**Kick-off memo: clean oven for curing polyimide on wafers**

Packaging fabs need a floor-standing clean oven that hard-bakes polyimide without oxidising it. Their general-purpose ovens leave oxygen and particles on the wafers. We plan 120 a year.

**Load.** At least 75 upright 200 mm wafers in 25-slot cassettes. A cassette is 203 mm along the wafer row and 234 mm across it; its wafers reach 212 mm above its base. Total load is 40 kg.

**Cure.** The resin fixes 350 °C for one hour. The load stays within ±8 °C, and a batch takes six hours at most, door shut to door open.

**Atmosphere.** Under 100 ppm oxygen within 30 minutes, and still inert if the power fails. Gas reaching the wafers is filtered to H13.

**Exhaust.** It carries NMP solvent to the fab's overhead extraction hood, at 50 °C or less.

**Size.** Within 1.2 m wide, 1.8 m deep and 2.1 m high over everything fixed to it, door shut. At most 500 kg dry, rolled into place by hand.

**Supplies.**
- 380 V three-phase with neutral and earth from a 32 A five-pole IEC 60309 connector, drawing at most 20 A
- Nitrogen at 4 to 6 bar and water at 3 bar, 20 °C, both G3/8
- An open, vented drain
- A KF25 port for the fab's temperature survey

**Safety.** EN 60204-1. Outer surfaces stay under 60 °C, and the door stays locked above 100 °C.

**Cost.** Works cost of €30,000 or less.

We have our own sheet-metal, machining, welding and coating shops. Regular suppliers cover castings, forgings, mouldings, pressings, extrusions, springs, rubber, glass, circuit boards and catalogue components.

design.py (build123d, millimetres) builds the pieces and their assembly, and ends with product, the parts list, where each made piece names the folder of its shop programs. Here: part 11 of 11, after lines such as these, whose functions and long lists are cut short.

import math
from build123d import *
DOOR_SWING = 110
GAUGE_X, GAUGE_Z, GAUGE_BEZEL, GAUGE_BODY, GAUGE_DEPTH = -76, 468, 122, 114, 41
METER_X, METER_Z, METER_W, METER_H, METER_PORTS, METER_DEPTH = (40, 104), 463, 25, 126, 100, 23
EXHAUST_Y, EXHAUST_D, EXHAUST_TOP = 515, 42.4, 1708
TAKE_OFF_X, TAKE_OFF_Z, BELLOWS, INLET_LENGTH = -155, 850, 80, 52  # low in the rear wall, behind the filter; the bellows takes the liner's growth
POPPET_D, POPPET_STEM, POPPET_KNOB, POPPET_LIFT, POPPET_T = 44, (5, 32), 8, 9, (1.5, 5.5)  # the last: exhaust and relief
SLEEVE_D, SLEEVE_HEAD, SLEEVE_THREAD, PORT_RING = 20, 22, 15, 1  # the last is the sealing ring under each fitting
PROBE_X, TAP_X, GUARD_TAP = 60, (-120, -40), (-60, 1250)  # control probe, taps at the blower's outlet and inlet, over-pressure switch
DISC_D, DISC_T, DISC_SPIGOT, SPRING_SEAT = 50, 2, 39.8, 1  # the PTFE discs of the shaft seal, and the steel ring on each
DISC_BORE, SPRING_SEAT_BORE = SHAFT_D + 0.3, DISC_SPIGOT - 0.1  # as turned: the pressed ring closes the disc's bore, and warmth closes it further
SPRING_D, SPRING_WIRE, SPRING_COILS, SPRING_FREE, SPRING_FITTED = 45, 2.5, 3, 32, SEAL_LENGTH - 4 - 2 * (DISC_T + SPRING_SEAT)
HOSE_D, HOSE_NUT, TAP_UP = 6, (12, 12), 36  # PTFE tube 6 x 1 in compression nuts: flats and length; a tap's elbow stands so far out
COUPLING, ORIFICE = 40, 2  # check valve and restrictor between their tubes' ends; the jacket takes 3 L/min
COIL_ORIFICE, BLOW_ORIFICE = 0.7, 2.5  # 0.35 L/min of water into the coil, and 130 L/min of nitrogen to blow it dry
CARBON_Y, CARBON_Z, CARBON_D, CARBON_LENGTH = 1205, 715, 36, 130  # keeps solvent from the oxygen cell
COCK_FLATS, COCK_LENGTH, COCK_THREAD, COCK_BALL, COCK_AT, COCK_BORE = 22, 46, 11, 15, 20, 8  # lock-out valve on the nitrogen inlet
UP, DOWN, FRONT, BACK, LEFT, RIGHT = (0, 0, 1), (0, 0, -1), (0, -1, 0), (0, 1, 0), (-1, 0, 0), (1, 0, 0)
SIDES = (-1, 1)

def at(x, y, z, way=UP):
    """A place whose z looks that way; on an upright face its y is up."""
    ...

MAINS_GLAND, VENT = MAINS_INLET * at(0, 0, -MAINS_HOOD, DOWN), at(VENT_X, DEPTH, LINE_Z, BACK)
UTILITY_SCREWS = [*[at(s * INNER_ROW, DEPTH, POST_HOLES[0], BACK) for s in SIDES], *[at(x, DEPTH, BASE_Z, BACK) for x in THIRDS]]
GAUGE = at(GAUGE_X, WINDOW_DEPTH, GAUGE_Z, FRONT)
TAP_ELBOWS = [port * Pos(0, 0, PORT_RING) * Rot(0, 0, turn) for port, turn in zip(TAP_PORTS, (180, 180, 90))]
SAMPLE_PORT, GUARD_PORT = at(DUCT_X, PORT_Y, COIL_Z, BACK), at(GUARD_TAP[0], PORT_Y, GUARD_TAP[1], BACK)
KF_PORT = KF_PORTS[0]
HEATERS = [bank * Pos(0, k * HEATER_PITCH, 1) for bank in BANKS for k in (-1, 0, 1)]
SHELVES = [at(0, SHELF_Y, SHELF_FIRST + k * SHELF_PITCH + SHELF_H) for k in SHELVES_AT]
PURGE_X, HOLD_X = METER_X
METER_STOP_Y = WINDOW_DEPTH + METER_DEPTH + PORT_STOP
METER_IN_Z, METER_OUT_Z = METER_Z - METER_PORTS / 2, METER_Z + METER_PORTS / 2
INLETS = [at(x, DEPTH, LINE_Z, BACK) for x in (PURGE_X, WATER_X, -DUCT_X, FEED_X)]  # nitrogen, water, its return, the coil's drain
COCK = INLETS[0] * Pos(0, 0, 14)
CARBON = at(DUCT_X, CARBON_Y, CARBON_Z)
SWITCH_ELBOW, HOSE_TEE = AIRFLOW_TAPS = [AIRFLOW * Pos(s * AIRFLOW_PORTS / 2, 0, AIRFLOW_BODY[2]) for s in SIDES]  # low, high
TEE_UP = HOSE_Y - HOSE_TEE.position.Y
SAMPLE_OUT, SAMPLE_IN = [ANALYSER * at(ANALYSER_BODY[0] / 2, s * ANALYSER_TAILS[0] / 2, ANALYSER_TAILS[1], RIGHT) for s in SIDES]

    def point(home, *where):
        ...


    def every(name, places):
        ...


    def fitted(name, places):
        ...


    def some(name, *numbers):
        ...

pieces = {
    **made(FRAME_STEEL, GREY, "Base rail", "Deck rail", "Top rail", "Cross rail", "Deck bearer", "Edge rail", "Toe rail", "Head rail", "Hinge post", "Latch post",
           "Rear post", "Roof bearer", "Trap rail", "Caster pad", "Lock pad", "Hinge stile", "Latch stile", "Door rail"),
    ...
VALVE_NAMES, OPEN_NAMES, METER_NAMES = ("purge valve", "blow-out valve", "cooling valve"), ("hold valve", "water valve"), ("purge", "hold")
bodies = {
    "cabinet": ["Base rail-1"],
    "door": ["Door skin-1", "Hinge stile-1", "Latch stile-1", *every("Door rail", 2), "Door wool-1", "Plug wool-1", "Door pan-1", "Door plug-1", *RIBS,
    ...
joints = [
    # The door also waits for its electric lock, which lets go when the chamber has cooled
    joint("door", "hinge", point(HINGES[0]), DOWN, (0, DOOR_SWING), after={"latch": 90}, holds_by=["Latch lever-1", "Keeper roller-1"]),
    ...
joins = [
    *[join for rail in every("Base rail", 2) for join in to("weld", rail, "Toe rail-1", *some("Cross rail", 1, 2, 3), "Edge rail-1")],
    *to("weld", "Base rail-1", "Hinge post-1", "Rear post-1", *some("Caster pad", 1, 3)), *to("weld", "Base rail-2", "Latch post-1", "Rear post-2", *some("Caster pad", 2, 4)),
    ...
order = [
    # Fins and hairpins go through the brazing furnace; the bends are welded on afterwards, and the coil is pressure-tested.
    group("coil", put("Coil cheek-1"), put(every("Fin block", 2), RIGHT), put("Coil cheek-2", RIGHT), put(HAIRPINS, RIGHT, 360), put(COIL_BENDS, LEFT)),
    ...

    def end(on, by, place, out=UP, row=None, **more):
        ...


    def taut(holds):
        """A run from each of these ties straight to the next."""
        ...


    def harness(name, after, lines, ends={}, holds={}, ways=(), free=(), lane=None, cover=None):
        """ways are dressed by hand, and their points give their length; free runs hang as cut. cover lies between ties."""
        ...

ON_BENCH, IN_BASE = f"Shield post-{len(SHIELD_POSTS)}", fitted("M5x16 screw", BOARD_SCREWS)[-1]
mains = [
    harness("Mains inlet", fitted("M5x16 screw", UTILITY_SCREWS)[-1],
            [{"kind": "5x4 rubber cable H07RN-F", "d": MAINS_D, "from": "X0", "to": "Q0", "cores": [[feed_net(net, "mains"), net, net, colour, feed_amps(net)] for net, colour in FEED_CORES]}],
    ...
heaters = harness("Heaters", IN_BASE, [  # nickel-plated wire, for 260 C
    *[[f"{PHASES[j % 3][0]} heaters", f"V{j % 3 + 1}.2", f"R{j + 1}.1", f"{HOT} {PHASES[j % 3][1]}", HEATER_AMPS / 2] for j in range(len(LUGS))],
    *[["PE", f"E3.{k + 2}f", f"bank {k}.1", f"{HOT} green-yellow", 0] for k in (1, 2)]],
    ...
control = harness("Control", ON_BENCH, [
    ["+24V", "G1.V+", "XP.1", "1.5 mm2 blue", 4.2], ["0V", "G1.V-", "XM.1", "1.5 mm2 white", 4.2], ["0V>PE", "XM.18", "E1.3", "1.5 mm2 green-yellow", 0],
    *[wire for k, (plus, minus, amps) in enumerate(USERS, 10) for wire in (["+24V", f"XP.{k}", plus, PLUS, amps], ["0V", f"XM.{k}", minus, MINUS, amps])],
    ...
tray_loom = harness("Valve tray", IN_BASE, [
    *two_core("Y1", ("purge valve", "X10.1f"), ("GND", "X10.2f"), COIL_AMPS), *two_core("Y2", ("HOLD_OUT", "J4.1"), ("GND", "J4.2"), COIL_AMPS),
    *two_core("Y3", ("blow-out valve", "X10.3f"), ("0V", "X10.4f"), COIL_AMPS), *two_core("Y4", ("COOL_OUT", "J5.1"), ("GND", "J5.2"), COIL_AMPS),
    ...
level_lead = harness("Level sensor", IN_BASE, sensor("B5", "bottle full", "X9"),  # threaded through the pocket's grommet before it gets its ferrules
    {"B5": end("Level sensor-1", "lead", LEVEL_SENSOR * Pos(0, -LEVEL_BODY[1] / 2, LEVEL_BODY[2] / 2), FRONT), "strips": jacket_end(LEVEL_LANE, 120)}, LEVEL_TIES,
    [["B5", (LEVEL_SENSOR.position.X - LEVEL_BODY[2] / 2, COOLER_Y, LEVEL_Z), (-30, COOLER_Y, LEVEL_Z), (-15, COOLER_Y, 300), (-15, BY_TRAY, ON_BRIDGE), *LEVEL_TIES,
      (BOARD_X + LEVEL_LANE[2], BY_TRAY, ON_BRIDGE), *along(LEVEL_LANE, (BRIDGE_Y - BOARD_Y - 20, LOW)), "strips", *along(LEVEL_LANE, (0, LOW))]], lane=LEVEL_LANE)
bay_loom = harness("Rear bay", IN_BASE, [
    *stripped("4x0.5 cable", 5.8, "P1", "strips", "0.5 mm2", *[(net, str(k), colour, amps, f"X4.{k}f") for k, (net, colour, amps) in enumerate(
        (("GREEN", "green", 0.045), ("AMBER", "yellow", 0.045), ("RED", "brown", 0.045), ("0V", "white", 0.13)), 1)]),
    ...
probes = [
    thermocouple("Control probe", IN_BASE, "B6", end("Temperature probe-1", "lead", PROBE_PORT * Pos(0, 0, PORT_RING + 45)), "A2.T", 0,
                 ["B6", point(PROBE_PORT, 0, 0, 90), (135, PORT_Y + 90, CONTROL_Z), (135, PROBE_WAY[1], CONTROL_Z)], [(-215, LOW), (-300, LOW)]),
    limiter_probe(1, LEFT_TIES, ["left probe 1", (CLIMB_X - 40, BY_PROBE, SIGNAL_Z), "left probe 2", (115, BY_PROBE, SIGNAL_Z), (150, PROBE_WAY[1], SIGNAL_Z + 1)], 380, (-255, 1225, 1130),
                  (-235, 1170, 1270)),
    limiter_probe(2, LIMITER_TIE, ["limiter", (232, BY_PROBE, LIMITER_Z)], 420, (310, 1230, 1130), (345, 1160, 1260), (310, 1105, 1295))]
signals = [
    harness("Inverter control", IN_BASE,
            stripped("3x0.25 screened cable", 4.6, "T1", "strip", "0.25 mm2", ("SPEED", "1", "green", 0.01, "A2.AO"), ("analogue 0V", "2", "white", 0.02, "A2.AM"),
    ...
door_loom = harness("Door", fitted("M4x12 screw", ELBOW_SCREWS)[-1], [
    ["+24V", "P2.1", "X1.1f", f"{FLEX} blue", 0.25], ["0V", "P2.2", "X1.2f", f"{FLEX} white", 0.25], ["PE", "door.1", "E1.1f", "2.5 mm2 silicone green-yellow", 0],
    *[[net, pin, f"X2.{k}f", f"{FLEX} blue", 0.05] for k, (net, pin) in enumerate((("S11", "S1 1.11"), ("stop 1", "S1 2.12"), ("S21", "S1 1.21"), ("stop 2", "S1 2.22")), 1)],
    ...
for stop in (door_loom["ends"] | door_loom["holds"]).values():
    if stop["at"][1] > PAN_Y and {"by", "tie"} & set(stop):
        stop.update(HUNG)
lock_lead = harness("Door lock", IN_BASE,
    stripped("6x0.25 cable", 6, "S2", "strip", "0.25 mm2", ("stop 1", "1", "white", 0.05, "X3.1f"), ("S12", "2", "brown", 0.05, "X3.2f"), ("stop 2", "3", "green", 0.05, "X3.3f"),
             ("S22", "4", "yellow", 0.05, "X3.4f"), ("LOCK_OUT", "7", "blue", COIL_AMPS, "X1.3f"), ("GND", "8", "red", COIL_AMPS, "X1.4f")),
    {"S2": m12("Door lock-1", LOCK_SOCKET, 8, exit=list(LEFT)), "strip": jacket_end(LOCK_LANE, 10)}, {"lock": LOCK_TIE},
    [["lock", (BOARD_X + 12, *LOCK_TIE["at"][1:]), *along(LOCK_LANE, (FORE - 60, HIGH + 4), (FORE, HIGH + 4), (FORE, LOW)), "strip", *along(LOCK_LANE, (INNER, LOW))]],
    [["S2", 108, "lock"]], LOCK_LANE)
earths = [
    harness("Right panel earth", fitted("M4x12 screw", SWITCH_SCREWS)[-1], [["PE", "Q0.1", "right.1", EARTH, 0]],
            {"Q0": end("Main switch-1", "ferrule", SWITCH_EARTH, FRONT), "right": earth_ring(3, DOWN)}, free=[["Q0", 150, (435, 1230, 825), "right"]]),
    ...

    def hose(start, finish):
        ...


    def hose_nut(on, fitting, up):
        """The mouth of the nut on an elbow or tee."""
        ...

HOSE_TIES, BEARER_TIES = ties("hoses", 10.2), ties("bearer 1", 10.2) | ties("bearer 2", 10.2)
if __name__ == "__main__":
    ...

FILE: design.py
    hoses = [
        harness("Dial hoses", "Chamber pressure switch-1", [hose("outlet", "dial high"), hose("work space", "tee top"), hose("tee foot", "dial low")],
                {"outlet": hose_nut("Tap elbow-1", TAP_ELBOWS[0], TAP_UP), "work space": hose_nut("Tap elbow-3", TAP_ELBOWS[2], TAP_UP),
                 "tee top": hose_nut("Hose tee-1", HOSE_TEE, TEE_UP), "tee foot": hose_nut("Hose tee-1", HOSE_TEE * Rot(0, 0, 180), TEE_UP),
                 **{name: end("Gauge case-1", "fitting", GAUGE * at(0, s * 35, -GAUGE_DEPTH - HOSE_NUT[1], DOWN)) for name, s in zip(("dial low", "dial high"), SIDES)}},
                HOSE_TIES | BEARER_TIES,
                free=[taut(HOSE_TIES), taut(BEARER_TIES), ["outlet", 160, (TAP_X[0], 1125, 1280), "hoses 1"], ["work space", 265, (TAKE_OFF_X - 10, 1112, 1320), "hoses 1"],
                      ["hoses 2", 180, (-85, 1130, 860), "tee top"],
                 ["hoses 2", 355, (-105, 1105, 850), (-100, 1150, 700), "bearer 1"], ["tee foot", 125, "bearer 1"],
                 *[["bearer 2", length, (GAUGE_X, 300, z + 40), (GAUGE_X, 160, z), name] for name, z, length in (("dial low", GAUGE_Z - 35, 600), ("dial high", GAUGE_Z + 35, 580))]]),
        *[harness(name, after, [hose("from", "to")], {"from": start, "to": finish}, free=[["from", length, *points, "to"]]) for name, after, start, finish, length, *points in (
            ("Airflow hose", "Tap elbow-2", hose_nut("Tap elbow-2", TAP_ELBOWS[1], TAP_UP), hose_nut("Switch elbow-1", SWITCH_ELBOW, TEE_UP), 53),
            ("Sample hose", "Fitting nut-2", end("Hose nipple-1", "fitting", SAMPLE_PORT * Pos(0, 0, PORT_RING + 6 + HOSE_NUT[1])),
             end("Carbon cartridge-1", "fitting", CARBON * Pos(0, 0, 12 + HOSE_NUT[1])), 155),
            ("Analyser hose", IN_BASE, end("Carbon cartridge-1", "fitting", CARBON * at(0, 0, -CARBON_LENGTH - HOSE_NUT[1], DOWN)),
             end("Oxygen analyser-1", "fitting", SAMPLE_IN * Pos(0, 0, HOSE_NUT[1])), 330),
            ("Vent hose", fitted("M5x16 screw", UTILITY_SCREWS)[-1], end("Oxygen analyser-1", "fitting", SAMPLE_OUT * Pos(0, 0, HOSE_NUT[1])),
             end("Vent fitting-1", "fitting", VENT * at(0, 0, -12 - HOSE_NUT[1], DOWN)), 350))]]

    harnesses = [*mains, heaters, control, tray_loom, level_lead, bay_loom, *probes, *signals, door_loom, lock_lead, *earths, *hoses]

    product = {
        "name": "High-temperature polyimide curing oven",
        "yearly": 120,
        "pieces": pieces,
        "bodies": bodies,
        "joins": joins,
        "joints": joints,
        "stops": [{"joint": "door", "at": DOOR_SWING, "between": ["Door leaf-1", "Frame leaf-1"]},
                  {"joint": "latch", "at": 90, "between": ["Latch lever-1", "Stop pin-1"]},
                  *[{"joint": name, "at": lift, "between": [valve, other]} for k, (name, valve) in enumerate((("poppet", "Exhaust poppet-1"), ("relief poppet", "Relief poppet-1")), 1)
                    for lift, other in ((0, f"Poppet seat-{k}"), (POPPET_LIFT, "Exhaust lid-1"))]],
        "drives": [{"joint": "blower", "by": ["Motor housing-1", "Motor shaft-1"], "rated": 3.68, "peak": 5.5, "speed": 17100, "brake": False},
                   {"joint": "cabinet fan", "by": ["Cabinet fan-1", "Fan impeller-1"], "rated": 0.015, "peak": 0.02, "speed": 15900, "brake": False},
                   *[{"joint": name, "by": [f"Valve coil-{k}", f"Valve plunger-{k}"], "rated": 15, "peak": 25, "speed": 150, "brake": False} for k, name in enumerate(VALVE_NAMES, 1)],
                   *[{"joint": name, "by": [f"Open valve coil-{k}", f"Open valve plunger-{k}"], "rated": 15, "peak": 25, "speed": 150, "brake": False} for k, name in enumerate(OPEN_NAMES, 1)]],
        "tools": [{"on": f"Shelf-{k}", "at": point(shelf), "payload_kg": 23} for k, shelf in enumerate(SHELVES, 1)],
        "carries": [{"on": [shelf], "newtons": 230} for shelf in every("Shelf", SHELVES)],
        "tolerances": {"Seal disc": {"datums": [[DISC_SPIGOT / 2, 0, 0]], "features": [{"at": [0, 0, DISC_T + SPRING_SEAT], "d": d, "size": [-0.025, 0.025]} for d in (DISC_BORE, DISC_SPIGOT)]},
                       "Spring seat": {"datums": [[SPRING_D / 2, 0, 0]], "features": [{"at": [SPRING_SEAT_BORE / 2, 0, SPRING_SEAT / 2], "size": "H8"}]}},
        "harnesses": harnesses,
        "order": order,
        "show": [{"move": {"latch": 90, "hold valve": 3}, "seconds": 0.5}, {"move": {"door": 105}, "seconds": 1.2},
                 {"move": {"upper shelf": 200, "lower shelf": 200}, "seconds": 0.7}, {"move": {"upper shelf": 0, "lower shelf": 0}, "seconds": 0.7},
                 {"move": {"door": 0}, "seconds": 1.2}, {"move": {"latch": 0}, "seconds": 0.5},
                 {"move": {"purge valve": 3, "purge knob": 360, "purge float": 60, "poppet": 4, "blower": 720, "pointer": 30, "cabinet fan": 1440}, "seconds": 0.8},
                 {"move": {"purge valve": 0, "purge float": 0, "hold valve": 0, "hold float": 30, "cooling valve": 3, "blower": 2880, "cabinet fan": 5760},
                  "light": True, "seconds": 1.2}],
        "spec": {
            "grams": 350000,
            "volts": 380, "watts": 8900, "rpm": 2850, "wafer": 200, "range_c": [50, 350],
            "hot": {heater: 700 for heater in every("Heater", HEATERS)},  # the sheath in the duct, at full power; its legs are unheated in the neck
            "wetted": ["Front plate-1", "Liner floor-1", "Liner roof-1", "Rear wall-1", "Door pan-1", "Door plug-1", "Scroll-1", "Wheel disc-1", "Blower shaft-1",
                       "Exhaust riser-1", "Exhaust pot-1", "Exhaust poppet-1", "Lid O-ring-1", "KF seal-1", "Inner door seal-1", "Filter pack-1", "Trap bottle-1", "Bottle gasket-1",
                       "Condenser tube-1", "Heater-1", "Heater gasket-1"],
            "meets": ["N2", "NMP"],  # the solvent that the polyimide gives off
            "mates": [["Mapping port-1", "KF25 flange", point(KF_PORT), list(BACK)], ["Cassette-1", "wafer slots 200"],
                      *[[port, "G3/8"] for port in ("Lockout valve body-1", *some("Inlet fitting", 2, 3, 4))]],
            "flows": [
                *[{"of": "nitrogen", "bar": 2, "in": point(INLETS[0], 0, 0, 5), "out": [x, METER_STOP_Y, METER_IN_Z], "bore": 2,
                   "open": {"purge valve": lift, "hold valve": lift}, "shut": {"purge valve": 0, "hold valve": 3}} for lift, x in zip((3, 0), METER_X)],  # up to the needle valves, and on from them
                {"of": "nitrogen", "bar": 0.003, "in": [PURGE_X, METER_STOP_Y, METER_OUT_Z], "out": [0, EXHAUST_Y, EXHAUST_TOP - 5], "bore": 2, "open": {"poppet": POPPET_LIFT}},
                {"of": "nitrogen", "bar": 6, "in": point(COCK, 0, 0, COCK_LENGTH - 5), "out": point(INLETS[0], 0, 0, -10), "bore": 5,
                 "open": {"lock-out valve": 0}, "shut": {"lock-out valve": 90}},
                *[{"of": "water", "bar": 3, "in": point(INLETS[1], 0, 0, 5), "out": point(outlet, 0, 0, 5), **way} for outlet, way in zip(INLETS[2:], (
                    {"bore": ORIFICE, "open": {"water valve": 0}, "shut": {"water valve": 3}},  # through condenser and jacket, and through the coil
                    {"bore": COIL_ORIFICE, "open": {"water valve": 0, "cooling valve": 3}, "shut": {"water valve": 0, "cooling valve": 0}}))],
                {"of": "nitrogen", "bar": 2, "in": point(INLETS[0], 0, 0, 5), "out": point(INLETS[3], 0, 0, 5), "bore": 2,
                 "open": {"blow-out valve": 3, "hold valve": 3}, "shut": {"blow-out valve": 0, "hold valve": 3}}],
        },
    }
